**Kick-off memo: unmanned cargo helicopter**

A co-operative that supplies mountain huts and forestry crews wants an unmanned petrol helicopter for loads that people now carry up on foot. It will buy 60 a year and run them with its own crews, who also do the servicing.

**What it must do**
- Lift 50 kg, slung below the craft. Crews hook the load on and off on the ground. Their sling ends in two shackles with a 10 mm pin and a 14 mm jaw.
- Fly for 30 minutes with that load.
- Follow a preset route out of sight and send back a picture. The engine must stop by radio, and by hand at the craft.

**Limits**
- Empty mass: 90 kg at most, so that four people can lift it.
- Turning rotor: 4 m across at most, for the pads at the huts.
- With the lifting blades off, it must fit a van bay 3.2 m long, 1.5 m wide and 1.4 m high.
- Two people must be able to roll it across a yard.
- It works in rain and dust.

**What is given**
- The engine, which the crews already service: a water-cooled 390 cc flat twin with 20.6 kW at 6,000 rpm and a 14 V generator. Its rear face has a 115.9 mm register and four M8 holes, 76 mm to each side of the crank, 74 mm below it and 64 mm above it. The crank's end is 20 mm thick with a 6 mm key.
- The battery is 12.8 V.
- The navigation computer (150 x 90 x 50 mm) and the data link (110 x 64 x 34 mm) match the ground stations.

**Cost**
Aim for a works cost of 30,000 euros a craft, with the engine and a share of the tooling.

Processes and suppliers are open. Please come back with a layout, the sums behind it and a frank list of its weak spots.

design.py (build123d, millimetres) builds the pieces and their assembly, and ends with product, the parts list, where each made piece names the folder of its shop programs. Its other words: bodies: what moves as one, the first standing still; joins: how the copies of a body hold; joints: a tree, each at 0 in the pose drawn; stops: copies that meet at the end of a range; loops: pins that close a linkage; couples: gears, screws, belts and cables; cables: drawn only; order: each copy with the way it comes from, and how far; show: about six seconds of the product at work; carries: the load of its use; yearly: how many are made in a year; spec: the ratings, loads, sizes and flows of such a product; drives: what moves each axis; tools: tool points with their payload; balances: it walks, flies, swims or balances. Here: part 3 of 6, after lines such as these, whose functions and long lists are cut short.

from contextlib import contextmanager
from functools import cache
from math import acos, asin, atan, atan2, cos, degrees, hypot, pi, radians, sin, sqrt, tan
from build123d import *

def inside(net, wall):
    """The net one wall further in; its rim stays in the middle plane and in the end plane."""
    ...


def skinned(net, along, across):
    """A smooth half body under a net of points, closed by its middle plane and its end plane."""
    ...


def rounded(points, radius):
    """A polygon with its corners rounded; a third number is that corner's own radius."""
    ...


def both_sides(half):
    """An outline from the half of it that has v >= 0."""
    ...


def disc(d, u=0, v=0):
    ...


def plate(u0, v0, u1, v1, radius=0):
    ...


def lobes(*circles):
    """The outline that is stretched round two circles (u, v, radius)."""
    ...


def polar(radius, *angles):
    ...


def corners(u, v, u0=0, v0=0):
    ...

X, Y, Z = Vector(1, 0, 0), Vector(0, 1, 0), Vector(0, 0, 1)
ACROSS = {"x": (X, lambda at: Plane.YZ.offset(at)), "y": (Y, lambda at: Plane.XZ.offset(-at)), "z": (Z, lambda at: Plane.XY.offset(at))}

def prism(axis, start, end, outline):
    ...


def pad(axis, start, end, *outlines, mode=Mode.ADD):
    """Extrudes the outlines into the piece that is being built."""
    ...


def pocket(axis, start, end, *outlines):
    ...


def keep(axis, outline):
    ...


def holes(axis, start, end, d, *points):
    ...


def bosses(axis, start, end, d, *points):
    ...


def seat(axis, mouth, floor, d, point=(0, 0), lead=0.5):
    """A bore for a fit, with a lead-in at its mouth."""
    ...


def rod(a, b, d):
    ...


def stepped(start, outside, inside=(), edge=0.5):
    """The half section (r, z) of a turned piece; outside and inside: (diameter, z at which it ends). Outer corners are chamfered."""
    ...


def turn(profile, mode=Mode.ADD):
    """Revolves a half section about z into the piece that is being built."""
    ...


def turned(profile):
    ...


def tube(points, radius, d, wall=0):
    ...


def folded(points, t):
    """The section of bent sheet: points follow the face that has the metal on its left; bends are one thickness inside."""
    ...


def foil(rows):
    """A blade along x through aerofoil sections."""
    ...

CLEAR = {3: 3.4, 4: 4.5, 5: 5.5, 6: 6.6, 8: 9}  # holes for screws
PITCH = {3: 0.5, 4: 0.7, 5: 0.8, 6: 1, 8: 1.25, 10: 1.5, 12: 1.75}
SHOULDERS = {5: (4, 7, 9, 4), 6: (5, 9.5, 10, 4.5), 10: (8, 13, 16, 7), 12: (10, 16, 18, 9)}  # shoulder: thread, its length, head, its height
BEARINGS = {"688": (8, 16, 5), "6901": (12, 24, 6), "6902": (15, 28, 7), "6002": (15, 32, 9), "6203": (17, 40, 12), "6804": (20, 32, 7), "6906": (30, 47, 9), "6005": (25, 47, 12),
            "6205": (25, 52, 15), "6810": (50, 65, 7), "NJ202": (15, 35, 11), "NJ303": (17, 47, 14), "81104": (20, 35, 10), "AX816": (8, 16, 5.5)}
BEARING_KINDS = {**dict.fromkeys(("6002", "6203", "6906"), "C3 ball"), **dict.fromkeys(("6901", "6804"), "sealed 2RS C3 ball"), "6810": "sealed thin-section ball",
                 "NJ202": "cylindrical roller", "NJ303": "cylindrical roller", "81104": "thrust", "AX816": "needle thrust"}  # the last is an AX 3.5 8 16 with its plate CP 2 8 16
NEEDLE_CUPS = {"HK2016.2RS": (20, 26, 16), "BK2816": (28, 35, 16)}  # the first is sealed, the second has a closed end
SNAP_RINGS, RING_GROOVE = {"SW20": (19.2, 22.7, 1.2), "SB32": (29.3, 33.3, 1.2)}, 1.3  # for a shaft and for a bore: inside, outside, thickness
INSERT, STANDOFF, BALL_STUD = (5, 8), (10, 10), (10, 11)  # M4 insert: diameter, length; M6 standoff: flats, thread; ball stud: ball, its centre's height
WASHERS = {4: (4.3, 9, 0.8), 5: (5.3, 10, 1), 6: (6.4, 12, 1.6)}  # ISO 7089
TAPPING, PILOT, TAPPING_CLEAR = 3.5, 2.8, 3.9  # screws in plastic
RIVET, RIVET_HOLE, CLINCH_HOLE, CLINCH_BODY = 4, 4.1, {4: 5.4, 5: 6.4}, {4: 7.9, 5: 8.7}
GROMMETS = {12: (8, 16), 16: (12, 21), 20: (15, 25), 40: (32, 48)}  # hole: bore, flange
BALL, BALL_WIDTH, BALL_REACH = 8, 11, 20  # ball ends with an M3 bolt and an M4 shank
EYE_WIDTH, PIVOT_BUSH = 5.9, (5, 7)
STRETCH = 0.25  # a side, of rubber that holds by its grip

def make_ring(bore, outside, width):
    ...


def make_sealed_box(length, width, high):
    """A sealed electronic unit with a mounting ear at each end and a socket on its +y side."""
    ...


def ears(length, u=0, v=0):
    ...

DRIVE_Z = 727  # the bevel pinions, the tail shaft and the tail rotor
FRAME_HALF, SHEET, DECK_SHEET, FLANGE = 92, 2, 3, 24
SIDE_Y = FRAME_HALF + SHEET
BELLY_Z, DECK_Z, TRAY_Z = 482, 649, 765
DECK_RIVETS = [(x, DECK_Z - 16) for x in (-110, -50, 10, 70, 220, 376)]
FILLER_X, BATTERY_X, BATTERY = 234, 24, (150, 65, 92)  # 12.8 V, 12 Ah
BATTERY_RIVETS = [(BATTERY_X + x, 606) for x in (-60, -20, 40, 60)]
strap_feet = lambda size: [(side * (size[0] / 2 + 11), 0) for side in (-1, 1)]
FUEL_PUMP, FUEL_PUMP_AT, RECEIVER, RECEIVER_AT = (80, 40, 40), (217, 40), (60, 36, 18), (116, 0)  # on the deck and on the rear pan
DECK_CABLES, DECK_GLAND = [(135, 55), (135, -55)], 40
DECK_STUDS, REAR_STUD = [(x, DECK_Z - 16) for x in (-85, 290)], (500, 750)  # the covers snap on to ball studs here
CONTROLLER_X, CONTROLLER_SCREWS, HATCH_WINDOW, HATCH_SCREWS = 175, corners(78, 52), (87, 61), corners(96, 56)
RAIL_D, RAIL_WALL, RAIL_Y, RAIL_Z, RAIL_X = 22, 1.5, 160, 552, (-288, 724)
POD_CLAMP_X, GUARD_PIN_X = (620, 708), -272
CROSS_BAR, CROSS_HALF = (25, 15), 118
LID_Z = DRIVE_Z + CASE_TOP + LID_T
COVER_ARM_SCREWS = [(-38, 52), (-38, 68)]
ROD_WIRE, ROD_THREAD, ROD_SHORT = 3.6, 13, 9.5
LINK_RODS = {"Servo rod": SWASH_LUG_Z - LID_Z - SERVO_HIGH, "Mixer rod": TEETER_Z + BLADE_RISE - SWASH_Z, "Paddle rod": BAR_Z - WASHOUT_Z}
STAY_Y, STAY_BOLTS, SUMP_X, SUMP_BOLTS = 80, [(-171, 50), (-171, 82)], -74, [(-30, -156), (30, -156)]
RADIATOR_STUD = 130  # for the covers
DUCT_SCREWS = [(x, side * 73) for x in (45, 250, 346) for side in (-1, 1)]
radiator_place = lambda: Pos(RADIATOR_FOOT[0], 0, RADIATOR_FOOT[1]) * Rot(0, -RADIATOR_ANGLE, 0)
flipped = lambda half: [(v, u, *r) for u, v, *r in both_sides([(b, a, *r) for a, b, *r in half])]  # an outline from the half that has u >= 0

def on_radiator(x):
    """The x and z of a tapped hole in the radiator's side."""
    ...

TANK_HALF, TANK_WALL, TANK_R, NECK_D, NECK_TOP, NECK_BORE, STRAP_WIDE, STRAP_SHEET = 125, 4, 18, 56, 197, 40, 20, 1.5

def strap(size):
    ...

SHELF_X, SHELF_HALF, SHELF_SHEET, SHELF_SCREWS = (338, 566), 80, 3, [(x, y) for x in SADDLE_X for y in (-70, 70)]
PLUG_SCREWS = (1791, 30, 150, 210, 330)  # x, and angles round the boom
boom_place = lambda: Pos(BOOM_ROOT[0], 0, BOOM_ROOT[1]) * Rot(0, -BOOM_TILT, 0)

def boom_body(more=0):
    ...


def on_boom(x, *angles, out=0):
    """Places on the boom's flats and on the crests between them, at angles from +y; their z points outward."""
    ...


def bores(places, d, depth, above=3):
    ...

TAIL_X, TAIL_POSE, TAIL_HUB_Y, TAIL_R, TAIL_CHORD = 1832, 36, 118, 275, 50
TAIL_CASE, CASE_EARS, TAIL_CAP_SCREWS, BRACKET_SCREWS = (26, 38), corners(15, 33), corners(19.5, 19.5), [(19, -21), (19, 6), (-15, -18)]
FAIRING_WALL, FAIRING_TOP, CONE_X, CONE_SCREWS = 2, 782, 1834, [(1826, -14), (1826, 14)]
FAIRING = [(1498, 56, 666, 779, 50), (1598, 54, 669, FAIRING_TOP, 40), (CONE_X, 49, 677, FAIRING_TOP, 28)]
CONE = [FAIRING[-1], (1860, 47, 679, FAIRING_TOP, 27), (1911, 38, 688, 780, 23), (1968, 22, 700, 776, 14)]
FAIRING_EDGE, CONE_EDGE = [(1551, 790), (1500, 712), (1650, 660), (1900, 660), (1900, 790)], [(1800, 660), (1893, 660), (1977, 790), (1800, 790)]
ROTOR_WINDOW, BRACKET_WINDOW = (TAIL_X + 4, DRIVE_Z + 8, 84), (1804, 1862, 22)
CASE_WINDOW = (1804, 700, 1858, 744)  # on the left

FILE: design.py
FIN = [(FAIRING_TOP, 1600, 1852, 26, 0, 0, 0), (797, 1624, 1839, 21, 0, 0, 0), (836, 1684, 1858, 18, 0, 0, 0), (956, 1869, 1951, 10, 0, 0, 0), (969, 1904, 1961, 5, 0, 0, 0)]
GUARD_D, GUARD_R, GUARD_PATH, GUARD_SLEEVE = 7, 18, [(1818, 0, 656), (1947, 0, 417), (1980, 0, 438)], (26, 154, 16)
BRACKET_PLATE, WHIP, WHIP_Y, WHIP_SOCKET, WHIPS = 9, (5, 500), -60, 62, [((1852, 695), 68), ((1824, 664), 195.7)]  # foot, and angle above +x


def fairing_body(rows, wall=0):
    return Solid.make_loft([(Plane.YZ.offset(x) * rounded(flipped([(half - wall, low + wall, half - 4 - wall), (half - wall, high - wall, r - wall)]), 0)).outer_wire() for x, half, low, high, r in rows], ruled=True)


def tail_windows():
    holes("y", 20, 70, ROTOR_WINDOW[2], ROTOR_WINDOW[:2])
    pocket("y", -70, -20, plate(*CASE_WINDOW, 12))
    pocket("z", 660, 700, plate(BRACKET_WINDOW[0], -BRACKET_WINDOW[2], BRACKET_WINDOW[1], BRACKET_WINDOW[2], 4))


@cache
def make_tail_fairing():
    with BuildPart() as fairing:
        add(fairing_body(FAIRING))
        keep("y", rounded(FAIRING_EDGE, 3))
        add(fairing_body(FAIRING[1:], FAIRING_WALL), mode=Mode.SUBTRACT)
        add(boom_place() * boom_body(0.1), mode=Mode.SUBTRACT)
        tail_windows()
        add(bores(on_boom(*PLUG_SCREWS), 9, 0, above=14), mode=Mode.SUBTRACT)  # for the plug's screws
        holes("z", 770, 790, TAPPING_CLEAR, *CONE_SCREWS)
    return fairing.part


@cache
def make_tail_cone():
    under = FAIRING_TOP - FAIRING_WALL - 0.1
    with BuildPart() as cone:
        add(fairing_body(CONE))
        add(fairing_body(CONE, FAIRING_WALL), mode=Mode.SUBTRACT)
        keep("y", rounded(CONE_EDGE, 0))
        pad("y", -19, 19, rounded([(1819, under - 7), (1846, under - 7), (1852, under + 1), (CONE_X, under + 1), (CONE_X, under), (1819, under)], 0))
        tail_windows()
        holes("z", 770, 790, PILOT, *CONE_SCREWS)
    return cone.part


@cache
def make_fin():
    """x is the height, and y runs aft."""
    with BuildPart() as fin:
        add(foil(FIN))
        add(foil([(x - (x == FAIRING_TOP), lead + 10, trail - 34, thick - 4.6, 0, 0, 0) for x, lead, trail, thick, *_ in FIN[:3]] + [(930, 1839, 1899, 6.5, 0, 0, 0)]), mode=Mode.SUBTRACT)
    return fin.part


def whip_place(foot, angle):
    return Location(Plane((foot[0], WHIP_Y, foot[1]), z_dir=(cos(radians(angle)), 0, sin(radians(angle)))))


def guard_place():
    return Location(Plane(GUARD_PATH[0], z_dir=Vector(GUARD_PATH[1]) - Vector(GUARD_PATH[0])))


@cache
def make_tail_bracket():
    top = DRIVE_Z - TAIL_CASE[0]
    with BuildPart() as piece:
        pad("z", top - BRACKET_PLATE, top, plate(1811, -27, 1857, 12, 4))
        pad("y", -11, 7, rounded([(1807, 684), (1812, top - 8), (1844, top - 8), (1844, 650), (1836, 630), (1807, 646)], 0))
        pad("y", WHIP_Y, 0, plate(1809, 648, 1842, 664, 5))
        pad("y", WHIP_Y - 5, WHIP_Y + 5, rounded([(1802, 652), (1862, 638), (1882, 660), (1866, 704), (1812, 690)], 8))
        add([whip_place(*whip) * rod((0, 0, -8), (0, 0, WHIP_SOCKET), 13) for whip in WHIPS])
        add([whip_place(*whip) * rod((0, 0, WHIP_SOCKET - 30), (0, 0, WHIP_SOCKET), WHIP[0] + 0.2) for whip in WHIPS], mode=Mode.SUBTRACT)
        add(guard_place() * rod((0, 0, 0), (0, 0, 40), GUARD_D + 0.2), mode=Mode.SUBTRACT)
        add(guard_place() * rod((0, 0, GUARD_SLEEVE[0] - 1), (0, 0, 60), 30), mode=Mode.SUBTRACT)
        holes("z", top - BRACKET_PLATE, top, CLEAR[4], *[(TAIL_X + x, y) for x, y in BRACKET_SCREWS])
        holes("z", 640, 670, 8, (TAIL_X + BRACKET_SCREWS[-1][0], BRACKET_SCREWS[-1][1]))  # for the key
    return piece.part


@cache
def make_tail_guard():
    return Part() + tube(GUARD_PATH, GUARD_R, GUARD_D)


@cache
def make_cable_tie():
    """Drawn tight round the guard's sleeve."""
    bore = GUARD_SLEEVE[2] - 0.4
    with BuildPart() as tie:
        add(make_ring(bore, bore + 2.4, 3.6))
        pad("z", 0, 3.6, plate(bore / 2 + 0.6, -2.5, bore / 2 + 5, 2.5, 1), plate(bore / 2, -0.6, bore / 2 + 14, 0.6))
    return tie.part


@cache
def make_whip_aerial():
    return turned(stepped(0, [(WHIP[0], WHIP[1])]))


@cache
def make_aerial_tip():
    return turned([(WHIP[0] / 2 - STRETCH, 0), (4.5, 0), (7, 4), (7, 26), (4, 30), (0, 30), (0, 24), (WHIP[0] / 2 - STRETCH, 24)])


# ---------------------------------------------------------------- battery, controller and switch panel
BATTERY_STRAP, BATTERY_Y, SHELF_LIP = (BATTERY[0] + 0.4, BATTERY[2]), -SIDE_Y - 4 - BATTERY[1] / 2, 16
CONTROLLER, CASE_SKIN, BOARD, BOARD_Z, BOARD_SCREWS = (170, 118, 50), 2, (140, 88, 1.6), 9.5, corners(65, 39)
# The lid is sealed by a sponge cord, squeezed by a third; three looms plug into sealed sockets in it, whose tails go to the board
CASE_RIM, LID_SHEET, LID_CORD, LID_GROOVE, LOOM_THREAD, LOOM_PLUG = 8, 3, 3, (4, 2), 24, 44

LOOMS, PLUG_ROW = {"left": (-30, -24), "right": (-30, 24), "belly": (30, 0)}, 36
BOARD_PLUGS = {**{name: (-50 + 14.5 * k, PLUG_ROW) for k, name in enumerate(("servo 1", "servo 2", "servo 3", "tail servo", "throttle", "attitude", "boom", "height"))},
               **{name: (x, -PLUG_ROW) for name, x in (("battery", -49), ("regulator", -30), ("panel", -6), ("engine", 18), ("pod", 37), ("receiver", 53))}}
PANEL_X, PANEL, PANEL_SCREWS, ATTITUDE, ATTITUDE_X = 387, (88, 72, 126), corners(28, 29, -9, 0), (64, 70, 50), 492
GEL_MOUNT, ATTITUDE_FEET = 15, corners(40, 26)
PANEL_HOLES = {"Stop button": (16, (-20, 0)), "Starter button": (12, (28, 10)), "Main switch": (6, (28, -12))}


@cache
def make_battery_shelf():
    """Its origin is under the battery's middle, on the frame's side."""
    out, long = -BATTERY[1] - 4.4, BATTERY[0] / 2 + 20
    with BuildPart() as shelf:
        pad("x", -long, long, folded([(0, -56), (0, 0), (out, 0), (out, SHELF_LIP)], SHEET))
        holes("y", -SHEET, 0, RIVET_HOLE, *[(x - BATTERY_X, z - DECK_Z - SHEET) for x, z in BATTERY_RIVETS])
        holes("y", -SHEET, 0, 9, *[(x - BATTERY_X, z - DECK_Z - SHEET) for x, z in DECK_RIVETS if abs(x - BATTERY_X) < long])
        holes("z", -SHEET, 0, CLINCH_HOLE[4], *[(x, BATTERY_Y + SIDE_Y) for x, _ in strap_feet(BATTERY_STRAP)])
    return shelf.part


@cache
def make_battery():
    long, wide, high = BATTERY
    with BuildPart() as battery:
        Box(long, wide, high, align=(Align.CENTER, Align.CENTER, Align.MIN))
        fillet(battery.edges(), 3)
        bosses("z", high, high + 7, 10, (55, 22), (-55, 22))
        pad("z", high, high + 6, plate(-70, 15.5, -47, 29, 2))  # terminal fuse
        pad("z", high, high + 2, *[plate(-45, side * (STRAP_WIDE / 2 + 0.2), 45, side * 14) for side in (-1, 1)])  # ribs beside the strap
    return battery.part


@cache
def make_battery_strap():
    return strap(BATTERY_STRAP)


def open_box(size, screws, floor):
    """Walls with a screw boss in each corner; floor: the z range of the hollow."""
    long, wide, high = size
    pad("z", 0, high, plate(-long / 2, -wide / 2, long / 2, wide / 2, 7))
    pocket("z", *floor, plate(CASE_SKIN - long / 2, CASE_SKIN - wide / 2, long / 2 - CASE_SKIN, wide / 2 - CASE_SKIN, 7 - CASE_SKIN))
    bosses("z", 0, high, 11, *screws)


def rim_line(inset):
    """An outline that follows the controller's rim inside its corner screws."""
    long, wide, _ = CONTROLLER
    return plate(inset - long / 2, inset - wide / 2, long / 2 - inset, wide / 2 - inset, 30 - inset)


@cache
def make_controller_case():
    (long, wide, high), (groove, deep) = CONTROLLER, LID_GROOVE
    with BuildPart() as case:
        open_box(CONTROLLER, CONTROLLER_SCREWS, (CASE_SKIN, high))
        pad("z", high - 5, high, plate(-long / 2, -wide / 2, long / 2, wide / 2, 7) - rim_line(CASE_RIM))
        pocket("z", high - deep, high, rim_line((CASE_RIM - groove) / 2) - rim_line((CASE_RIM + groove) / 2))
        bosses("z", 0, BOARD_Z, 8, *BOARD_SCREWS)
        holes("z", 1, BOARD_Z, PILOT, *BOARD_SCREWS)
        holes("z", 0, high, PILOT, *CONTROLLER_SCREWS)
    return case.part


@cache
def make_lid_seal():
    path = rim_line(CASE_RIM / 2).outer_wire()
    with BuildPart() as seal:
        sweep(Plane(path @ 0, z_dir=path % 0) * disc(LID_CORD), path)
    return seal.part


@cache
def make_loom_socket():
    """With the loom's plug screwed on."""
    return turned(stepped(-17, [(LOOM_THREAD, 0), (32, 4), (29, 30), (20, LOOM_PLUG)]))


@cache
def make_controller_lid():
    long, wide, _ = CONTROLLER
    with BuildPart() as lid:
        pad("z", 0, LID_SHEET, plate(-long / 2, -wide / 2, long / 2, wide / 2, 7))
        holes("z", 0, LID_SHEET, TAPPING_CLEAR, *CONTROLLER_SCREWS)
        holes("z", 0, LID_SHEET, LOOM_THREAD + 0.3, *LOOMS.values())
    return lid.part


@cache
def make_controller_board():
    long, wide, thick = BOARD
    with BuildPart() as board:
        pad("z", 0, thick, plate(-long / 2, -wide / 2, long / 2, wide / 2))
        holes("z", 0, thick, TAPPING_CLEAR, *BOARD_SCREWS)
    return board.part


@cache
def make_sensor_shelf():
    with BuildPart() as shelf:
        pad("z", 0, SHELF_SHEET, rounded(both_sides([(SHELF_X[0], 42), (414, SHELF_HALF), (SHELF_X[1], SHELF_HALF)]), 6))
        holes("z", 0, SHELF_SHEET, CLEAR[4], *SHELF_SCREWS)
        holes("z", 0, SHELF_SHEET, CLINCH_HOLE[4], *[(ATTITUDE_X + x, y) for x, y in ATTITUDE_FEET])
        holes("z", 0, SHELF_SHEET, TAPPING_CLEAR, *[(PANEL_X + x, y) for x, y in PANEL_SCREWS])
        holes("z", 0, SHELF_SHEET, 30, (PANEL_X - 14, 0))
    return shelf.part


@cache
def make_gel_mount():
    return turned([(0, -10), (2, -10), (2, 0), (GEL_MOUNT / 2, 0), (GEL_MOUNT / 2, GEL_MOUNT), (2, GEL_MOUNT), (2, GEL_MOUNT - 6), (0, GEL_MOUNT - 6)])


@cache
def make_attitude_sensor():
    long, wide, _ = ATTITUDE
    with BuildPart() as sensor:
        add(make_sealed_box(*ATTITUDE))
        pad("z", 0, 3, plate(-long / 2 - 16, -wide / 2, long / 2 + 16, wide / 2, 6))
        holes("z", 0, 3, CLEAR[4], *ATTITUDE_FEET)
    return sensor.part


@cache
def make_switch_panel():
    high = PANEL[2]
    with BuildPart() as panel:
        open_box(PANEL, PANEL_SCREWS, (0, high - CASE_SKIN))
        holes("z", 0, 14, PILOT, *PANEL_SCREWS)
        for d, spot in PANEL_HOLES.values():
            holes("z", high - CASE_SKIN, high, d + 0.2, spot)
    return panel.part


@cache
def make_stop_button():
    return turned(stepped(-26, [(16, 0), (22, 4), (13, 16), (27, 28)], edge=1.5))


@cache
def make_starter_button():
    return turned(stepped(-20, [(12, 0), (16, 2.5), (9, 6)]))


@cache
def make_main_switch():
    with BuildPart() as switch:
        pad("z", -CASE_SKIN - 14, -CASE_SKIN, plate(-6.5, -6, 6.5, 6))
        turn([(0, -3), (3, -3), (3, 6), (1.4, 6), (1.7, 15), (0, 16)])
    return switch.part


# ---------------------------------------------------------------- equipment pod and what hangs from it
POD_X, POD_HALF, POD_Z, POD_WALL, POD_SCREWS = (490, 780), 118, 440, 1.8, corners(120, 105, 635, 0)
POD_SIDE = [(490, POD_Z + SHEET - 30), (490, 508, 24), (566, 595, 30), (732, 595, 30), (780, 524, 30), (780, POD_Z + SHEET - 30)]
CAGE_HALF, CAGE_SHEET, CAGE_POSTS, CAGE_TOP, POD_FLANGE, POD_RIVETS = 127, 4, (590, 720), 610, 19, [(x, POD_Z + 12) for x in (510, 655, 762)]
CLAMP_OUT, BRIDGE_SCREWS, STRUT_SCREWS, STRUT_SHEET = 175, [(x, CAGE_TOP - 7) for x in CAGE_POSTS], [(CAGE_POSTS[1], z) for z in (472, 502)], 6
POD_UNITS = {"Navigation computer": ((150, 90, 50), (635, -48)), "Data link": ((110, 64, 34), (635, 52))}
POD_NUTS = [p for size, spot in POD_UNITS.values() for p in ears(size[0], *spot)]
POD_GLANDS = {16: [(596, 8), (725, 96)], 20: [(738, 8), (545, 96)]}
POD_BOSSES, POD_CATCH, END_CATCH = [(619, 486), (634, 486)], (624, 452, 651, 467), (-12, 448, 12, 480)
RADIO, RADIO_SCREWS, RANGE_FINDER, FINDER_SCREWS, STUB_AERIAL = (712, 213, 771, 306), [(741, 240), (741, 290)], (748, 350, 805, 404), [(758, 362), (758, 392)], (766, 188)


@cache
def make_pod_tray():
    with BuildPart() as tray:
        pad("x", POD_X[0] - 4, POD_X[1] + 4, folded([(-CAGE_HALF, POD_FLANGE), (-CAGE_HALF, 0), (CAGE_HALF, 0), (CAGE_HALF, POD_FLANGE)], SHEET))
        holes("y", -130, 130, RIVET_HOLE, *[(x, z - POD_Z) for x, z in POD_RIVETS])
        holes("z", 0, SHEET, TAPPING_CLEAR, *POD_SCREWS)
        holes("z", 0, SHEET, CLINCH_HOLE[4], *POD_NUTS)
        for hole, points in POD_GLANDS.items():
            holes("z", 0, SHEET, hole, *points)
    return tray.part


def pod_body(wall=0):
    with BuildPart() as body:
        pad("y", wall - POD_HALF, POD_HALF - wall, Face(rounded(POD_SIDE, 0).outer_wire().offset_2d(-wall)) if wall else rounded(POD_SIDE, 0))
        fillet([edge for edge in body.faces().filter_by(Axis.Y).edges() if edge.center().Z > POD_Z - 20], 20 - wall)
    return body.part


@cache
def make_pod_shell():
    floor = POD_Z + SHEET
    with BuildPart() as shell:
        add(pod_body())
        bosses("y", -POD_HALF - 3, POD_HALF + 3, 11, *POD_BOSSES)
        pad("y", -POD_HALF - 4, POD_HALF + 4, plate(*POD_CATCH, 3))
        pad("x", POD_X[0] - 6, POD_X[1] + 6, plate(*END_CATCH, 3))
        add(pod_body(POD_WALL), mode=Mode.SUBTRACT)
        pad("z", floor, floor + 14, *[lobes((x, y, 5), (x, y * (POD_HALF - 5) / abs(y), 4)) for x, y in POD_SCREWS])
        pocket("z", 400, floor, plate(400, -200, 900, 200))
        holes("z", floor, floor + 14, PILOT, *POD_SCREWS)
    return shell.part


@cache
def make_cage_side():
    (front, rear), half = CAGE_POSTS, CAGE_SHEET / 2
    with BuildPart() as cage:
        pad("y", -half, half, rounded([(POD_X[0] - 4, POD_Z), (POD_X[1] + 4, POD_Z), (POD_X[1] + 4, 478), (POD_X[1] - 6, 478), (POD_X[1] - 6, POD_Z + 19), (rear + 10, POD_Z + 19), (rear + 10, CAGE_TOP),
                                       (front - 10, CAGE_TOP), (front - 10, POD_Z + 19), (POD_X[0] + 6, POD_Z + 19), (POD_X[0] + 6, 484), (POD_X[0] - 4, 484)], 3))
        pocket("y", -half, half, plate(front + 10, POD_Z + 19, rear - 10, RAIL_Z - 11, 5), plate(front + 10, RAIL_Z + 11, rear - 10, CAGE_TOP - 14, 5))
        holes("y", -half, half, RIVET_HOLE, *POD_RIVETS)
        holes("y", -half, half, TAPPING_CLEAR, *BRIDGE_SCREWS)
        holes("y", -half, half, CLINCH_HOLE[5], *[(x, RAIL_Z) for x in POD_CLAMP_X], *STRUT_SCREWS)
    return cage.part


@cache
def make_pod_bridge():
    front, rear = CAGE_POSTS
    with BuildPart() as bridge:
        pad("x", front - 6, front + 6, plate(-CAGE_HALF, CAGE_TOP - 13, CAGE_HALF, CAGE_TOP + 4))
        pad("x", rear - 6, rear + 6, plate(-CAGE_HALF, CAGE_TOP - 13, CAGE_HALF, CAGE_TOP + 4))
        for side in (-1, 1):
            pad("y", side * 52, side * 58, plate(front - 6, CAGE_TOP, rear + 6, 632, 3))
        pocket("y", -60, 60, *[rounded([(x - 16, 621 - way * 7), (x + 16, 621 - way * 7), (x, 621 + way * 7)], 1) for k in range(5) for x, way in [(front + 22 + 21.5 * k, (-1) ** k)]])
        for side in (-1, 1):
            holes("y", side * CAGE_HALF, side * (CAGE_HALF - 14), PILOT, *BRIDGE_SCREWS)
    return bridge.part


@cache
def make_pod_clamp():
    """Its origin is on the rail's axis, half way between its screws; +y is outward."""
    half, inner, outer = (POD_CLAMP_X[1] - POD_CLAMP_X[0]) / 2, CAGE_HALF + CAGE_SHEET - RAIL_Y, CLAMP_OUT - RAIL_Y
    with BuildPart() as clamp:
        pad("y", outer - 3.5, outer, rounded(flipped([(10, -16), (26, -34), (half + 10, -16), (half + 10, 17)]), 6))
        for side in (-1, 1):
            pad("y", inner, outer, plate(side * half - 10, -16, side * half + 10, 16, 4))
        holes("x", -70, 70, RAIL_D + 0.3)
        holes("y", inner, outer, CLEAR[5], *polar(half, 0, 180))
        holes("y", 0, outer, 7, (-26, -24), (26, -24))
    return clamp.part


@cache
def make_radio_strut():
    with BuildPart() as strut:
        pad("y", 0, STRUT_SHEET, rounded([(711, 512), (729, 512), (733, 430), (766, 410), (766, 340), (752, 226), (722, 226), (711, 420)], 5))
        pocket("y", 0, STRUT_SHEET, plate(724, 366, 746, 408, 5), plate(726, 316, 748, 356, 5))
        holes("y", 0, STRUT_SHEET, CLEAR[5], *STRUT_SCREWS)
        holes("y", 0, STRUT_SHEET, CLEAR[4], *RADIO_SCREWS, *FINDER_SCREWS)
    return strut.part


@cache
def make_aerial_arm():
    x, z = STUB_AERIAL
    with BuildPart() as arm:
        pad("y", -STRUT_SHEET, 0, rounded([(711, 512), (729, 512), (729, 330), (737, z + 6, 4), (x + 7, z + 6), (x + 7, z - 6), (727, z - 6, 10), (719, 326), (692, 330), (692, 436), (711, 440)], 3))
        pocket("y", -STRUT_SHEET, 0, plate(702, 372, 719, 420, 3))
        holes("y", -STRUT_SHEET, 0, CLEAR[5], *STRUT_SCREWS)
        holes("y", -STRUT_SHEET, 0, CLEAR[4], STUB_AERIAL)
    return arm.part


@cache
def make_radio():
    with BuildPart() as radio:
        pad("y", 0, 30, plate(*RADIO, 4))
        bosses("z", 114, RADIO[1], 7, (RADIO[2] - 14, 15))
        holes("y", 0, 9, 4, *RADIO_SCREWS)
    return radio.part


@cache
def make_range_finder():
    x0, z0, x1, z1 = RANGE_FINDER
    with BuildPart() as finder:
        pad("y", -60, 0, rounded([(x0, z0), (x1 - 10, z0), (x1, z1), (x0, z1)], 7))
        holes("y", -9, 0, 4, *FINDER_SCREWS)
    return finder.part


@cache
def make_stub_aerial():
    with BuildPart() as aerial:
        pad("y", 0, 12, plate(-7, -8, 7, 10, 2))
        add(Pos(0, 6, 0) * turned([(0, -69), (4, -69), (5, -64), (5, -42), (3, -40), (3, 0), (0, 0)]))
        holes("y", 0, 9, 4)
    return aerial.part


# ---------------------------------------------------------------- muffler guards and camera arm
GUARD_Y, GUARD_SHEET, NOSE_BAR = 192, 8, (-378, 545)
NOSE_BAR_SCREWS, GUARD_SCREWS = [(NOSE_BAR[0] + x, NOSE_BAR[1]) for x in (-6, 6)], [(x, RAIL_Z) for x in (-288, -266)]
GUARD_SIDE, GUARD_WINDOW = [(-404, 559), (-277, 559), (-241, 402), (-306, 396)], [(-357, 526), (-326, 526), (-274, 420), (-305, 420)]
ARM_UNDER, CAMERA_X, CAMERA_SCREWS, DOWN_CAMERA_X = 528, -596, [(-604, 0), (-584, 0)], -555
CAMERA_ARM_SCREWS = [(NOSE_BAR[0], y) for y in (-13, 13)]


@cache
def make_muffler_guard():
    with BuildPart() as guard:
        pad("y", -GUARD_SHEET / 2, GUARD_SHEET / 2, rounded(GUARD_SIDE, 12), plate(GUARD_SCREWS[0][0] - 10, RAIL_Z - 11, GUARD_SCREWS[1][0] + 8, RAIL_Z + 11, 5))
        pocket("y", -GUARD_SHEET, GUARD_SHEET, rounded(GUARD_WINDOW, 6))
        holes("y", -GUARD_SHEET, GUARD_SHEET, CLEAR[5], *NOSE_BAR_SCREWS, *GUARD_SCREWS)
    return guard.part


@cache
def make_guard_block():
    """It caps the rail's front end; its y and z are those of the rail's axis, and +y is outward."""
    out = GUARD_Y - RAIL_Y
    with BuildPart() as block:
        pad("x", GUARD_SCREWS[0][0] - 8, GUARD_SCREWS[1][0] + 8, rounded(both_sides([(-15, 15, 7), (12, 15, 7), (out, 10, 0)]), 0))
        seat("x", GUARD_SCREWS[1][0] + 8, RAIL_X[0], RAIL_D + 0.2)
        holes("z", -15, 15, CLEAR[5], (GUARD_PIN_X, 0))
        holes("y", out - 14, out, 5, *[(x, 0) for x, _ in GUARD_SCREWS])
    return block.part


@cache
def make_nose_bar():
    wide, deep = CROSS_BAR
    with BuildPart() as bar:
        pad("y", -GUARD_Y, GUARD_Y, plate(-wide / 2, -deep / 2, wide / 2, deep / 2, 3))
        for side in (-1, 1):
            holes("y", side * GUARD_Y, side * (GUARD_Y - 14), 5, *[(x - NOSE_BAR[0], 0) for x, _ in NOSE_BAR_SCREWS])
        holes("z", -deep, deep, 4, *[(0, y) for _, y in CAMERA_ARM_SCREWS])
    return bar.part


@cache
def make_camera_arm():
    x, under = NOSE_BAR[0], NOSE_BAR[1] - CROSS_BAR[1] / 2
    with BuildPart() as arm:
        pad("y", -22, 22, rounded([(x + 13, ARM_UNDER), (x + 13, under), (x - 13, under), (x - 13, 556), (-420, 556), (-480, 546), (-614, 546), (-614, ARM_UNDER)], 0))
        pocket("z", ARM_UNDER + 4, 560, plate(-610, -18, x - 18, 18, 4))
        holes("z", ARM_UNDER, under, CLEAR[4], *CAMERA_ARM_SCREWS, *CAMERA_SCREWS, (DOWN_CAMERA_X, 0))
        holes("z", ARM_UNDER, under, 12, (-520, 0))
    return arm.part


@cache
def make_camera():
    with BuildPart() as camera:
        pad("z", -16, 0, plate(-15, -10, 19, 10, 3))
        pad("x", -26, 28, plate(-21, -50, 21, -15, 6))
        bosses("x", -36, -26, 26, (0, -32))
        holes("z", -9, 0, 4, *[(x - CAMERA_X, y) for x, y in CAMERA_SCREWS])
    return camera.part


@cache
def make_down_camera():
    with BuildPart() as camera:
        turn([(0, -82), (7, -82), (12, -76), (12, -62), (7, -56), (4, -54), (4, -36), (6, -36), (6, 0), (0, 0)])
        pad("y", -4, 4, rounded([(0, -46), (30, -38), (30, -30), (0, -34)], 2))
        holes("z", -9, 0, 4)
    return camera.part


# ---------------------------------------------------------------- body covers
COVER_WALL = 1.6
COVER_GAP, PAST = 0.4, -20  # from the middle plane: the cover's edge, and that of its forming tool
# Each row: x (one number, or one for each corner), then y, z at top centre, ridge, band, band's edge, shoulder, crease, flank, blister, chine, keel
COVER_ROWS = [
    ((-760, -776, -786, -796, -789, -780, -771, -761, -748, -725), PAST, 724, PAST, 717, PAST, 709, PAST, 698, PAST, 686, PAST, 672, PAST, 657, PAST, 642, PAST, 622, PAST, 604),
    ((-745, -764, -776, -787, -780, -771, -762, -752, -740, -715), PAST, 732, 45, 720, 58, 710, 66, 697, 64, 685, 62, 671, 60, 657, 57, 642, 50, 622, PAST, 602),
    ((-715, -722, -732, -738, -734, -728, -722, -716, -708, -695), PAST, 746, 76, 737, 112, 723, 126, 704, 122, 692, 121, 676, 119, 660, 115, 642, 104, 619, PAST, 598),
    (-660, PAST, 772, 82, 766, 122, 757, 138, 741, 133, 729, 140, 676, 137, 655, 133, 638, 122, 614, PAST, 592),
    (-480, PAST, 849, 96, 841, 140, 831, 165, 815, 161, 803, 226, 716, 219, 676, 212, 640, 202, 600, PAST, 576),
    (-330, PAST, 912, 100, 902, 148, 874, 179, 856, 175, 844, 292, 757, 285, 700, 278, 645, 268, 590, PAST, 562),
    ((-190, -190, -190, -190, -195, -135, -160, -182, -204, -200), PAST, 960, 98, 950, 148, 898, 185, 875, 181, 863, 298, 785, 290, 715, 282, 650, 270, 588, PAST, 558),
    ((-120, -120, -120, -120, -128, -88, -112, -134, -154, -148), PAST, 965, 95, 956, 147, 904, 187, 880, 183, 868, 212, 808, 210, 722, 205, 650, 186, 584, PAST, 556),
    (0, PAST, 971, 90, 962, 146, 910, 187, 882, 182, 869, 211, 812, 207, 660, 202, 630, 178, 584, PAST, 558),
    (125, PAST, 985, 78, 974, 138, 917, 180, 872, 175, 859, 203, 800, 196, 656, 199, 632, 176, 588, PAST, 560),
    (180, PAST, 951, 76, 943, 134, 912, 176, 863, 170, 850, 197, 792, 189, 676, 197, 646, 176, 596, PAST, 562),
    (380, PAST, 931, 64, 923, 112, 906, 163, 824, 153, 812, 172, 775, 167, 724, 188, 690, 170, 618, PAST, 572),
    ((620, 611, 590, 492, 494, 502, 520, 530, 520, 520), PAST, 894, 30, 889, 58, 880, 150, 802, 139, 790, 151, 765, 143, 732, 164, 702, 150, 626, PAST, 586),
    ((608, 601, 580, 520, 528, 548, 570, 580, 560, 560), PAST, 840, 32, 837, 64, 830, 124, 792, 129, 779, 138, 760, 131, 734, 147, 706, 136, 628, PAST, 592),
    (660, PAST, 821, 40, 816, 72, 800, 94, 776, 100, 764, 105, 750, 106, 734, 108, 712, 92, 630, PAST, 602),
    (790, PAST, 799, 30, 795, 56, 784, 72, 766, 77, 756, 81, 744, 83, 730, 83, 700, 62, 636, PAST, 614)]
COVER_ALONG = [(0.6, 0.5), (0.5, 0.5), (0.5, 0.3), (0.7, 0.5), (0.5, 0.85), (0.15, 0.3), (0.4, 0.2), (0.8, 0.6), (0.4, 0.5), (0.5, 0.3), (0.7, 0.85), (0.15, 0.45), (0.55, 0.5), (0.5, 0.6)]
COVER_ACROSS = [(0.2, 0.3), (0.4, 0.35), (0.25, 0.5), (0.5, 0.15), (0.2, 0.3), (0.3, 0.5), (0.5, 0.3), (0.4, 0.08)]
COVER_EDGE = [(-830, 600), (-742, 628), (-100, 598), (470, 616), (578, 632), (775, 818), (860, 818), (860, 520), (-830, 520)]
SIDE_SLOT = [(-652, 719), (-380, 770), (-378, 757), (-598, 697), (-632, 701)]
# Pressed into the cover: the scallop round the side slot, with its depth and the run of its flanks for each millimetre of it, and the seam beside the mast
SCALLOP, SCALLOP_DEPTH, SCALLOP_RUN = [(-684, 724), (-614, 680), (-255, 783), (-314, 786)], 3, 1.5
COVER_SEAM, SEAM_DEPTH = [(-40, 917), (-35, 917), (-23, 955), (-28, 955)], 0.4
SIGHT_HOLE = [(-96, 833), (4, 832), (-52, 806), (-70, 810)]
GRILLE_HOLE = [(178, 894), (365, 892), (548, 873), (482, 824), (332, 854), (178, 882)]
REAR_VENT = [(494, 640), (570, 640), (656, 724)]
DUCT_HOLE = [(-690, 84), (-420, 106), (-204, 86)]  # x, half width
MAST_HOLE = 166
FILLER_HOLE = 82
PANEL_HOLE = [(338, 40), (436, 50)]  # x, half width
COVER_SCREWS, GRILLE_SCREWS = [(-50, 789), (-7, 804)], [(260, 860), (470, 820), (528, 850), (420, 892)]
CLIP_SCREW = (135, 888)  # it holds a clip of the harness, which is left out
# Each cover is screwed to its arm and snaps on to four ball studs: x and z, y of the standoff's foot, its length
COVER_STUDS = {"nose": (on_radiator(RADIATOR_STUD), STAY_Y + 3, 30), "front": (DECK_STUDS[0], SIDE_Y, 60), "middle": (DECK_STUDS[1], SIDE_Y, 30), "rear": (REAR_STUD, SIDE_Y, 15)}
LATCH_X, NOSE_LATCH_Z, PEG_Y, PEG_D, PEG_SEAT = (-123, 146, 301, 565, 730), (712, 647), 16, 4, 0.9
ROUTER_R = 4.2  # corners of routed openings


@cache
def cover_body(wall=0):
    """The right half of the body, closed all round; with a wall, the room inside."""
    net = [[Vector(x, y, z) for x, y, z in zip(xs if isinstance(xs, tuple) else [xs] * 10, row[::2], row[1::2])] for xs, *row in COVER_ROWS]
    return skinned(inside(net, wall), COVER_ALONG, COVER_ACROSS)


def scallop_rim(depth, wall):
    """Points on the scallop's flanks at this depth under the cover's outside; with a wall, on their inner face."""
    ends = [Vector(p) for p in SCALLOP]
    outs = [(b - a).cross(Z).normalized() for a, b in zip(ends, ends[1:] + ends[:1])]
    ends = [p + (m + n) / (1 + m.dot(n)) * (wall * hypot(1, SCALLOP_RUN) - depth * SCALLOP_RUN) for p, m, n in zip(ends, outs[-1:] + outs, outs)]
    points = [a + (b - a) * k / 6 for a, b in zip(ends, ends[1:] + ends[:1]) for k in range(6)]
    return [p - n * depth for q in points for p, n in [on_cover((q.X, 400, q.Y), (0, -1, 0))]]


@cache
def dented_cover(wall=0):
    """The body with its scallop and seam; with a wall, it is the forming tool."""
    top, floor = scallop_rim(wall - 2, wall), scallop_rim(wall + SCALLOP_DEPTH + 2, wall)
    scallop = Solid.make_loft([Wire.make_polygon(rim) for rim in ([(p.X, 350, p.Z) for p in top], top, floor, [(p.X, 40, p.Z) for p in floor])], ruled=True)
    seam = rounded(COVER_SEAM, 2).outer_wire()
    return cover_body(wall).cut(scallop - cover_body(wall + SCALLOP_DEPTH), prism("y", 40, 350, Face(seam.offset_2d(wall / 2) if wall else seam)) - cover_body(wall + SEAM_DEPTH))


def side_openings():
    return [rounded(outline, ROUTER_R) for outline in (SIDE_SLOT, SIGHT_HOLE, GRILLE_HOLE, REAR_VENT)] + [rounded(COVER_EDGE, 12)]


def top_openings():
    return [rounded(both_sides(DUCT_HOLE), 12), disc(MAST_HOLE), disc(FILLER_HOLE, FILLER_X), rounded(both_sides(PANEL_HOLE), 12)]


@cache
def on_cover(start, way):
    """The point at which a line from outside meets the right cover, and the normal there."""
    return min(cover_body().find_intersection_points(Axis(start, way)), key=lambda hit: (hit[0] - Vector(start)).length)


def mirrored(vector, side):
    return Vector(vector.X, side * vector.Y, vector.Z)


def cover_screws(points, side=1):
    return [Location(Plane(mirrored(p + n * 0.15, side), z_dir=mirrored(n, side))) for x, z in points for p, n in [on_cover((x, 400, z), (0, -1, 0))]]


def latch_places():
    """On the split, at the height of each latch's pegs; y runs across."""
    hits = [on_cover((x, PEG_Y, 1100), (0, 0, -1)) for x in LATCH_X] + [on_cover((-900, PEG_Y, z), (1, 0, 0)) for z in NOSE_LATCH_Z]
    return [Location(Plane((p.X, 0, p.Z), x_dir=Y.cross(n), z_dir=(n.X, 0, n.Z))) for p, n in hits]


def cover_holes(side=1):
    """Each drilled hole: its place and diameter."""
    pegs = [place * Pos(0, side * PEG_Y, 0) for place in latch_places()]
    return [(place, TAPPING_CLEAR) for place in cover_screws(GRILLE_SCREWS, side)] + [(place, CLEAR[4]) for place in cover_screws([*COVER_SCREWS, CLIP_SCREW], side) + pegs]


@cache
def make_right_cover():
    cuts = [Solid.make_box(2000, 100, 800, Plane((-1000, COVER_GAP - 100, 400))),
            *(prism("y", -50, 350, opening) for opening in side_openings()), *(prism("z", 700, 1100, opening) for opening in top_openings())]
    with BuildPart() as cover:
        add(dented_cover().cut(*cuts))
        add(dented_cover(COVER_WALL), mode=Mode.SUBTRACT)
        add([hole for place, d in cover_holes() for hole in bores([place], d, 5)], mode=Mode.SUBTRACT)
    return cover.part


def left_of(right):
    with BuildPart() as left:
        add(right.mirror(Plane.XZ))
    return left.part


@cache
def make_left_cover():
    return left_of(make_right_cover())


@cache
def make_right_grille():
    (x0, top), _, (x1, _), *_ = GRILLE_HOLE
    frame = rounded([(x0 - 3, top + 8), (365, 903), (x1 + 5, 882), (x1 + 5, 866), (490, 810), (330, 843), (x0 - 3, 872)], 4)
    slots = [face for k in range(5) for face in (rounded([(x0, top - 3.5 - 7 * k), (x1, 887 - 14 * k), (x1, 878 - 14 * k), (x0, top - 7 - 7 * k)], 0) & rounded(GRILLE_HOLE, ROUTER_R)).faces()]
    with BuildPart() as grille:
        add(cover_body(COVER_WALL + 0.1) & prism("y", 30, 300, frame))
        add(cover_body(COVER_WALL + 5), mode=Mode.SUBTRACT)
        pocket("y", 0, 300, *slots)
        add(bores(cover_screws(GRILLE_SCREWS), 8, 10.5, above=-COVER_WALL - 0.6))
        add(bores(cover_screws(GRILLE_SCREWS), PILOT, 12), mode=Mode.SUBTRACT)
    return grille.part


@cache
def make_left_grille():
    return left_of(make_right_grille())


@cache
def make_right_cover_arm():
    (x, root), (_, outer) = COVER_ARM_SCREWS
    with BuildPart() as arm:
        pad("z", LID_Z, LID_Z + 6, rounded([(x - 8, root - 6), (x + 8, root - 6), (x + 10, 140, 30), (2, 185), (2, 230), (-60, 230), (-60, 185), (x - 10, 140, 30)], 4))
        pad("x", x - 2, x + 2, rounded([(outer + 7, LID_Z + 1), (200, LID_Z + 1), (200, LID_Z + 40), (outer + 7, LID_Z + 10)], 0))
        pad("y", 194, 230, rounded([(-60, LID_Z), (2, LID_Z), (2, 812), (-60, 812)], 4))
        add(cover_body(COVER_WALL + 0.05), mode=Mode.INTERSECT)
        holes("z", LID_Z, LID_Z + 6, CLEAR[4], *COVER_ARM_SCREWS)
        add(bores(cover_screws(COVER_SCREWS), INSERT[0], 20), mode=Mode.SUBTRACT)
    return arm.part


@cache
def make_left_cover_arm():
    return left_of(make_right_cover_arm())


@cache
def make_cover_socket(name, side=1):
    """Four fingers spring over the ball; its foot is shaped to the cover."""
    if side < 0:
        return left_of(make_cover_socket(name))
    ((x, z), foot, standoff), ball = COVER_STUDS[name], BALL_STUD[0] / 2
    with BuildPart() as fingers:
        turn([(ball + 0.5, -4), (ball + 2, -4), (ball + 2, 12), (13, 18), (13, 70), (0, 70), (0, 12), (ball - 0.4, 12), (ball - 0.4, -2.3)])
        Sphere(ball + 0.1, mode=Mode.SUBTRACT)
        for slit in (plate(-10, -0.5, 10, 0.5), plate(-0.5, -10, 0.5, 10)):
            pocket("z", -4, 11, slit)
    with BuildPart() as socket:
        add(Location(Plane((x, foot + standoff + BALL_STUD[1], z), x_dir=X, z_dir=Y)) * fingers.part)
        add(dented_cover(COVER_WALL + 0.1), mode=Mode.INTERSECT)
    return socket.part


@cache
def make_latch_peg():
    return turned(stepped(-9, [(PEG_D, PEG_SEAT), (9, 2.5), (5, 8.5), (8, 11)]))


@cache
def make_latch():
    with BuildPart() as latch:
        pad("z", 2.5, 8.5, lobes((0, -PEG_Y, 7), (0, PEG_Y, 7)), plate(-5, PEG_Y, 5, PEG_Y + 16, 2))
        pad("y", -5, 5, plate(-5, 8, 5, 16, 3))
        holes("z", 0, 9, 5, (0, -PEG_Y), (0, PEG_Y))
    return latch.part


# ---------------------------------------------------------------- radiator duct, its hood and its scoop
# x, then half width and height of the crest, and of the foot that sinks into the cover
DUCT = [(-716, 84, 748, 100, 715), (-663, 88, 783, 108, 745), (-572, 96, 821, 116, 783), (-478, 104, 856, 124, 818), (-381, 104, 886, 126, 850),
        (-321, 94, 923, 126, 872), (-255, 72, 970, 124, 895), (-180, 70, 958, 112, 915)]
# x, then half width at the floor, height at which the wall leans in, half width and height at the top
DUCT_ROOM = [(-684, 79, 762, 79, 775), (-663, 81, 770, 81, 785), (-572, 88, 806, 89, 823), (-478, 96, 842, 97, 858), (-381, 97, 876, 97, 888),
             (-321, 91, 908, 87, 925), (-259, 86, 928, 65, 969), (-254, 85, 930, 66, 966), (-210, 81, 936, 65, 959)]
HOOD_X, DUCT_FLOOR, DUCT_RIBS, HOOD_VANES = -381, 3, (-56, -19, 19, 56), (-28, 28)
SCOOP = [(745, -710, -660, 82), (783, -731, -662, 86), (842, -800, -760, 92)]  # height, front, rear, half width


def ruled(sections):
    """A solid along x through sections (x, the right half's corners from the bottom up)."""
    return Solid.make_loft([Wire.make_polygon([(x, y, z) for y, z in half] + [(x, -y, z) for y, z in half[::-1]]) for x, half in sections], ruled=True)


@cache
def duct_crown():
    return ruled([(x, [(foot, 690), (foot, low), (crest, high)]) for x, crest, high, foot, low in DUCT])


@cache
def duct_body():
    sloped = lambda low, high, outline: radiator_place() * prism("z", low, high, outline)
    beside = cover_body(-0.3) - prism("z", 600, 1100, rounded(both_sides([(x + (x < -600) - (x > -300), y - 1) for x, y in DUCT_HOLE]), 12))
    room = ruled([(x, [(floor, 690), (floor, waist), (top, high)]) for x, floor, waist, top, high in DUCT_ROOM]) & sloped(DUCT_FLOOR, 300, plate(-100, -200, 700, 200))
    with BuildPart() as duct:
        add(duct_crown().cut(beside).cut(beside.mirror(Plane.XZ)))
        add(sloped(-300, 0, plate(-100, -200, 700, 200)), mode=Mode.SUBTRACT)
        add(room, mode=Mode.SUBTRACT)
        add([sloped(-1, DUCT_FLOOR + 1, opening) for opening in (plate(30, -64, 312, 64, 6), plate(440, -76, 505, 76, 6), *[disc(CLEAR[4], *p) for p in DUCT_SCREWS])], mode=Mode.SUBTRACT)
        add([radiator_place() * prism("y", y - 1.2, y + 1.2, rounded([(2, 1, 0), (322, 1, 0), (322, 6, 0), (280, 34, 20), (22, 40, 10)], 0)) for y in DUCT_RIBS])
        for y in HOOD_VANES:
            pad("y", y - 1.2, y + 1.2, rounded([(-296, 895), (-281, 901), (-208, 936), (-208, 960), (-253, 967)], 0))
    return duct.part


@cache
def make_duct():
    with BuildPart() as duct:
        add(duct_body())
        keep("y", plate(-800, 600, HOOD_X, 1000))
    return duct.part


@cache
def make_hood():
    with BuildPart() as hood:
        add(duct_body())
        keep("y", plate(HOOD_X, 600, 0, 1000))
    return hood.part


@cache
def make_scoop():
    def section(z, front, rear, half, t=3):
        outer, inner = [[(rear, half - w, 0), (front + 14 + w, half - w, 16 - w), (front + w, 0, 200)] for w in (0, t)]
        whole = lambda side: side + [(x, -y, r) for x, y, r in side[1::-1]]
        return (Pos(0, 0, z) * rounded(whole(outer) + whole(inner)[::-1], 0)).outer_wire()
    with BuildPart() as scoop:
        add(Solid.make_loft([section(*row) for row in SCOOP], ruled=True))
        add(duct_crown(), mode=Mode.SUBTRACT)
    return scoop.part


# ---------------------------------------------------------------- the bench: each copy is placed once, with its body, its joins and its step
# Every thread in metal that has no nylon-insert nut is set with thread locker.
PIECES, PLACES, BODIES, JOINS, JOINTS, LOOPS, ORDER, STUDS = {}, {}, {"frame": []}, [], [], [], [], {}
BENCH = [{"place": Location(), "body": "frame", "steps": ORDER}]
SIDES, HALVES = (-1, 1), ((1, 0), (2, 180))  # left and right; the two halves of a rotor


def numbers(vector):
    return [round(v, 4) + 0.0 for v in Vector(vector)]


def spot(point):
    return numbers((BENCH[-1]["place"] * Pos(Vector(point))).position)


def heading(way):
    return numbers((Vector(spot(Vector(way).normalized() * 1000)) - Vector(spot((0, 0, 0)))) / 1000)


def at(point, z=Z, x=None):
    return Location(Plane(point, x_dir=x, z_dir=z))


def on(axis, level, *points, way=1):
    """Places on a face across the axis; their z points along it, or against it."""
    normal, plane = ACROSS[axis]
    return [at(plane(level).from_local_coords(p), normal * way) for p in points or [(0, 0)]]


def both_faces(half, *points):
    return [place for side in SIDES for place in on("y", side * half, *points, way=side)]


def made(material, finish, *names, **words):
    PIECES.update({name: {"folder": name.lower().replace(" ", "_"), "material": material, "finish": finish, **words} for name in names})


def bought(name, what, finish=None, grams=None, material=None, **words):
    PIECES[name] = {"bought": what, **{k: v for k, v in (("finish", finish), ("grams", grams), ("material", material)) if v}, **words}
    return name


def thread(d, start, end, male=False, pitch=None):
    return {"male": male, "d": d, "pitch": pitch or PITCH[d], "from": numbers(start), "to": numbers(end)}


def copy(name, place, body=None):
    PLACES.setdefault(name, []).append(BENCH[-1]["place"] * place)
    label = f"{name}-{len(PLACES[name])}"
    BODIES.setdefault(body or BENCH[-1]["body"], []).append(label)
    return label


def step(copies, way, travel, **words):
    steps = BENCH[-1]["steps"]
    move = {"path": [numbers(Vector(heading(leg)) * Vector(leg).length) for leg in way]} if isinstance(way, list) else {"from": heading(way), "travel": travel}
    steps.append({"put": list(copies), **(move if steps else {}), **words})


def fit(name, *places, way=None, travel=60, body=None, **joins):
    """Puts copies in, each along its own z unless a way is given; press="Copy-1" joins them to that."""
    labels, ways = [], {}
    for place in places or [Location()]:
        labels.append(copy(name, place, body))
        ways.setdefault(tuple(numbers(place.z_axis.direction)) if way is None else 0, []).append(labels[-1])
        JOINS.extend([labels[-1], other, how] for how, others in joins.items() for other in ([others] if isinstance(others, str) else others))
    for own, copies in ways.items():
        step(copies, own or way, travel)
    return labels[0] if len(labels) == 1 else labels


@contextmanager
def working(place=Location(), body=None, aside=None, way=Z, travel=100):
    """What is fitted inside lies in this frame and moves with this body; with a name for it, it is built aside and then brought in."""
    outer = BENCH[-1]
    BENCH.append({"place": outer["place"] * place, "body": body or outer["body"], "steps": [] if aside else outer["steps"]})
    yield
    if aside:
        outer["steps"].append({"group": aside, "steps": BENCH[-1]["steps"]})
        BENCH[-1]["steps"] = outer["steps"]
        step(["@" + aside], way, travel)
    BENCH.pop()


def screws(d, length, places, kind="Screw", body=None, way=None, travel=None):
    standard = {"Screw": "ISO4762", "Button screw": "ISO7380"}[kind]
    return fit(bought(f"{kind} M{d}x{length}", f"{standard} M{d}x{length}", "blackened steel"), *places, way=way, travel=travel or length + 2, body=body)


def bolts(d, length, grip, places, kind="Screw", body=None, nut_way=None):
    screws(d, length, places, kind, body)
    fit(bought(f"Lock nut M{d}", f"ISO10511 M{d}"), *[place * Pos(0, 0, -grip) * Rot(180, 0, 0) for place in places], way=nut_way, travel=length - grip + 1, body=body)


def tapping_screws(length, places):
    return fit(bought(f"Tapping screw {TAPPING}x{length}", f"TAPPING {TAPPING}x{length}", "blackened steel"), *places, travel=length + 2)


def rivets(grip, places):
    fit(bought(f"Rivet {RIVET}x{grip}", f"RIVET {RIVET}x{grip}", "black paint"), *places, travel=grip + 6)


def clinch_nuts(sheet, places, d=4):
    fit(bought(f"Clinch nut M{d}", f"CLINCH M{d}"), *places, travel=5, press=sheet)


def washers(d, places, travel=5, body=None):
    """Gives the places of the screws' heads on them."""
    fit(bought(f"Washer M{d}", f"ISO7089 M{d}"), *places, travel=travel, body=body)
    return [place * Pos(0, 0, WASHERS[d][2]) for place in places]

def shaft_seal(size, place, way, travel, housing):
    """The place's z points from the air to the oil."""
    name = bought("Shaft seal {}x{}x{}".format(*size), "rotary shaft seal {} x {} x {}, type A, FKM".format(*size), "black rubber", material="rubber FKM")
    fit(name, place, way=way, travel=travel, press=housing)


def pivot_bush(place, length, lever, body=None):
    fit(ring("Wrapped bush", *PIVOT_BUSH, length, "bronze", "bronze"), place, travel=length + 2, body=body, press=lever)


def grommet(sheet, hole, *points, panel=SHEET):
    name = bought(f"Grommet {hole}x{panel}", f"quick-fit rubber grommet for a {hole} mm hole, {hole} x {GROMMETS[hole][0]}, {panel} mm panel", "black rubber", material="rubber", flexible=True)
    fit(name, *on("z", 0, *points), travel=8, snap=sheet)


def shoulder_screws(d, length, places, body=None, **joins):
    size, reach, *_ = SHOULDERS[d]
    name = bought(f"Shoulder screw {d}x{length}", f"shoulder screw {d} x {length} M{size}", "blackened steel", material="steel", threads=[thread(size, (0, 0, -length), (0, 0, -length - reach), True)])
    return fit(name, *places, travel=length + reach + 1, body=body, **joins)


def fitted_bolt(size, place, body=None, washer=False):
    """A shoulder screw with a lock nut: only its ground shoulder bears."""
    d, length = size
    nut, end = SHOULDERS[d][0], place * Pos(0, 0, -length) * Rot(180, 0, 0)
    shoulder_screws(d, length, [place], body)
    fit(bought(f"Lock nut M{nut}", f"ISO10511 M{nut}"), *(washers(nut, [end], 12, body) if washer else [end]), travel=SHOULDERS[d][1] + 2, body=body)


def snap_ring(size, place, way, body, carrier):
    name = bought(f"Snap ring {size}", "snap ring {}, {} x {} x {}".format(size, *SNAP_RINGS[size]), "blackened steel", material="spring steel", flexible=True)
    fit(name, place, way=way, travel=6, body=body, snap=carrier)


def ball_studs(name, side, nut_under=0):
    """A standoff and its ball stud for the cover; with a nut behind sheet of this thickness, or screwed into a tapped hole."""
    (point, foot, length), reach = COVER_STUDS[name], STANDOFF[1]
    place, male = on("y", side * foot, point, way=side)[0], thread(6, (0, 0, 0), (0, 0, -reach), True)
    fit(bought(f"Standoff M6x{length}", f"hexagon standoff M6 x {length}, male and female", "aluminium", material="aluminium", threads=[male, thread(6, (0, 0, length), (0, 0, length - reach - 2))]), place, travel=12)
    if nut_under:
        fit(bought("Nut M6", "ISO4032 M6"), place * Pos(0, 0, -nut_under) * Rot(180, 0, 0), travel=9)
    STUDS[name, side] = fit(bought("Ball stud", "ball stud DIN 71803 C 10, M6", "steel", material="steel", threads=[male]), place * Pos(0, 0, length), travel=12)


def unit(way, travel, *parts):
    """The parts of one bought unit, each (name, place, body), put in together."""
    labels = [copy(*part) for part in parts]
    step(labels, way, travel)
    return labels


def bearing(size, place, inner, outer, way=None, travel=40, shaft=None, housing=None, how="press"):
    """A bearing whose rings move with the two bodies and are joined to the shaft and the housing."""
    what = "{} bearing {}, {} x {} x {}".format(BEARING_KINDS[size], size, *BEARINGS[size]) if size in BEARING_KINDS else f"BEARING {size}"
    rings = unit(way or place.z_axis.direction, travel, *[(bought(f"{ring} ring {size}", what, material="steel"), place, body) for ring, body in (("Inner", inner), ("Outer", outer))])
    JOINS.extend([ring, other, how] for ring, other in zip(rings, (shaft, housing)) if other)
    return rings


def thrust_bearing(size, place, inner, outer, travel):
    what = f"{BEARING_KINDS[size]} bearing {size}, " + " x ".join(map(str, BEARINGS[size]))
    unit(place.z_axis.direction, travel, *[(bought(f"{part} washer {size}", what, "steel", material="steel"), place, body) for part, body in (("Shaft", inner), ("Housing", outer))])


def ring(kind, bore, outside, width, material="steel", finish="steel"):
    return bought(f"{kind} {bore:g}x{outside:g}x{width:g}", f"{kind.lower()} {bore:g} x {outside:g} x {width:g}", finish, material=material)


def key(size):
    width, high, length, form = (*size, "A")[:4]
    return bought(f"Key {width}x{high}x{length}", f"parallel key DIN 6885 {form} {width} x {high} x {length}", "steel", material="steel")


def needle_cup(size):
    return bought(f"Needle bearing {size}", "drawn cup needle roller bearing {}, {} x {} x {}".format(size, *NEEDLE_CUPS[size]), "steel", material="steel")


def spring_pin(d, length):
    return bought(f"Spring pin {d}x{length}", f"slotted spring pin ISO 8752 {d} x {length}, heavy duty", "blackened steel", material="spring steel")


def joint(name, kind, base, point, axis, limits=None, moves=None, **words):
    JOINTS.append({"name": name, "type": kind, "on": base, "moves": moves or name, "at": spot(point), "axis": heading(axis), **({"range": limits} if limits else {}), **words})


BALL_END = "ball end M4 with 8 mm ball for M3"
bought("Link ball", BALL_END, "steel", 2, "steel")
bought("Link socket", BALL_END, "black plastic", 2, "PA6", threads=[thread(4, (BALL_REACH, 0, 0), (8, 0, 0))])


def ball_end(body, point, axis, carrier, toward):
    along = (Vector(toward) - Vector(point)).normalized()
    unit(-along, 14, ("Link socket", at(point, axis - along * axis.dot(along), along), body), ("Link ball", at(point, axis), carrier))


def ball_screw(point, axis, carrier, length):
    """Through the ball into its lever; the longest comes from behind the lever, with a nut."""
    if length == 25:
        bolts(3, length, BALL_WIDTH + 8, [at(Vector(point) - axis * (BALL_WIDTH / 2 + 8), -axis)], body=carrier, nut_way=[axis * 7, -Z * 25, axis * 90])
    else:
        screws(3, length, [at(Vector(point) + axis * (BALL_WIDTH / 2), axis)], body=carrier)


def link(name, piece, first, second, travel=8):
    """A rod with a ball end on each of two levers; an end is (point, the way its screw comes from, body, that screw's length)."""
    a, b = Vector(first[0]), Vector(second[0])
    with working(body=name, aside=name, way=first[1] + second[1], travel=travel):
        length = LINK_RODS[piece] - 2 * ROD_SHORT if piece in LINK_RODS else int(piece.split("x")[-1])
        fit(piece, at((a + b) / 2 + (b - a).normalized() * length / 2, b - a))
        ball_end(name, *first[:3], b)
        ball_end(name, *second[:3], a)
    for end in (first, second):
        ball_screw(*end)
    joint(name, "ball", first[2], a, b - a)
    LOOPS.append({"between": [name, second[2]], "type": "ball", "at": spot(b)})


def eye_link(name, point, axis, carrier, end, length=40):
    """A link that hinges on a shoulder screw at one end, and so guides the ball at its other end."""
    with working(body=name, aside=name, way=axis + end[1], travel=8):
        eye = bought(f"Eye bolt M4x{length}", f"eye bolt M4 x {length}, eye 5", "blackened steel", material="steel", threads=[thread(4, (length, 0, 0), (length - 20, 0, 0), True)])
        fit(eye, at(point, axis, Vector(end[0]) - Vector(point)))
        ball_end(name, *end[:3], point)
    shoulder_screws(5, 6, [at(Vector(point) + axis * 3, axis)], carrier)
    ball_screw(*end)
    joint(name, "hinge", carrier, point, axis)
    LOOPS.append({"between": [name, end[2]], "type": "ball", "at": spot(end[0])})


AL, HARD_AL, SHEET_AL, ALLOY_STEEL, GEAR_STEEL = "aluminium 6061-T6", "aluminium 7075-T6", "aluminium 5052-H32", "alloy steel 42CrMo4", "case-hardening steel 16MnCr5"
BLACK, NYLON, WHITE, GOLD, RED, BLUE = "#1b1b1d paint", "#1d1d1f plastic", "#e9eaec paint", "#c07f22 paint", "#c8141e paint", "#1f4a96 paint"


# ---------------------------------------------------------------- assembly: frame and transmission
made(SHEET_AL, BLACK, "Deck", "Frame side", "Belly", "Rear pan", "Tank tray")
made(AL, "aluminium", "Gear case", "Gear lid", "Spur cover", "Rear cap", "Engine bulkhead")
made(AL, BLACK, "Mast tower", "Tower cap")
made(ALLOY_STEEL, "blackened steel", "Mast")
made(GEAR_STEEL, "steel", "Spur wheel", "Input shaft")
made("steel C45", "steel", "Clutch drum")
for name, teeth in (("Crown wheel", "70"), ("Drive pinion", "14, on its shaft"), ("Tail pinion", "14, on its shaft")):
    bought(name, f"case-hardened Zerol bevel {name.lower()}, module 2, z {teeth}", "steel", material="steel")
bought("Freewheel", "sprag freewheel bearing CSK30P, 30 x 62 x 16, 138 N m", "steel", 210, "steel")


def side_rivets(grip, points):
    rivets(grip, both_faces(SIDE_Y, *points))


clinch_nuts(deck := fit("Deck", Pos(0, 0, DECK_Z)), on("z", DECK_Z - DECK_SHEET, *ears(FUEL_PUMP[0], *FUEL_PUMP_AT), way=-1))
with working(Pos(0, 0, DECK_Z - DECK_SHEET)):
    grommet(deck, DECK_GLAND, *DECK_CABLES, panel=DECK_SHEET)
fit("Frame side", Pos(0, -SIDE_Y, 0), way=-Y)
fit("Frame side", Pos(0, FRAME_HALF, 0), way=Y)
side_rivets(SHEET + DECK_SHEET, DECK_RIVETS)
for side in SIDES:
    for name in ("front", "middle"):
        ball_studs(name, side, SHEET + DECK_SHEET)
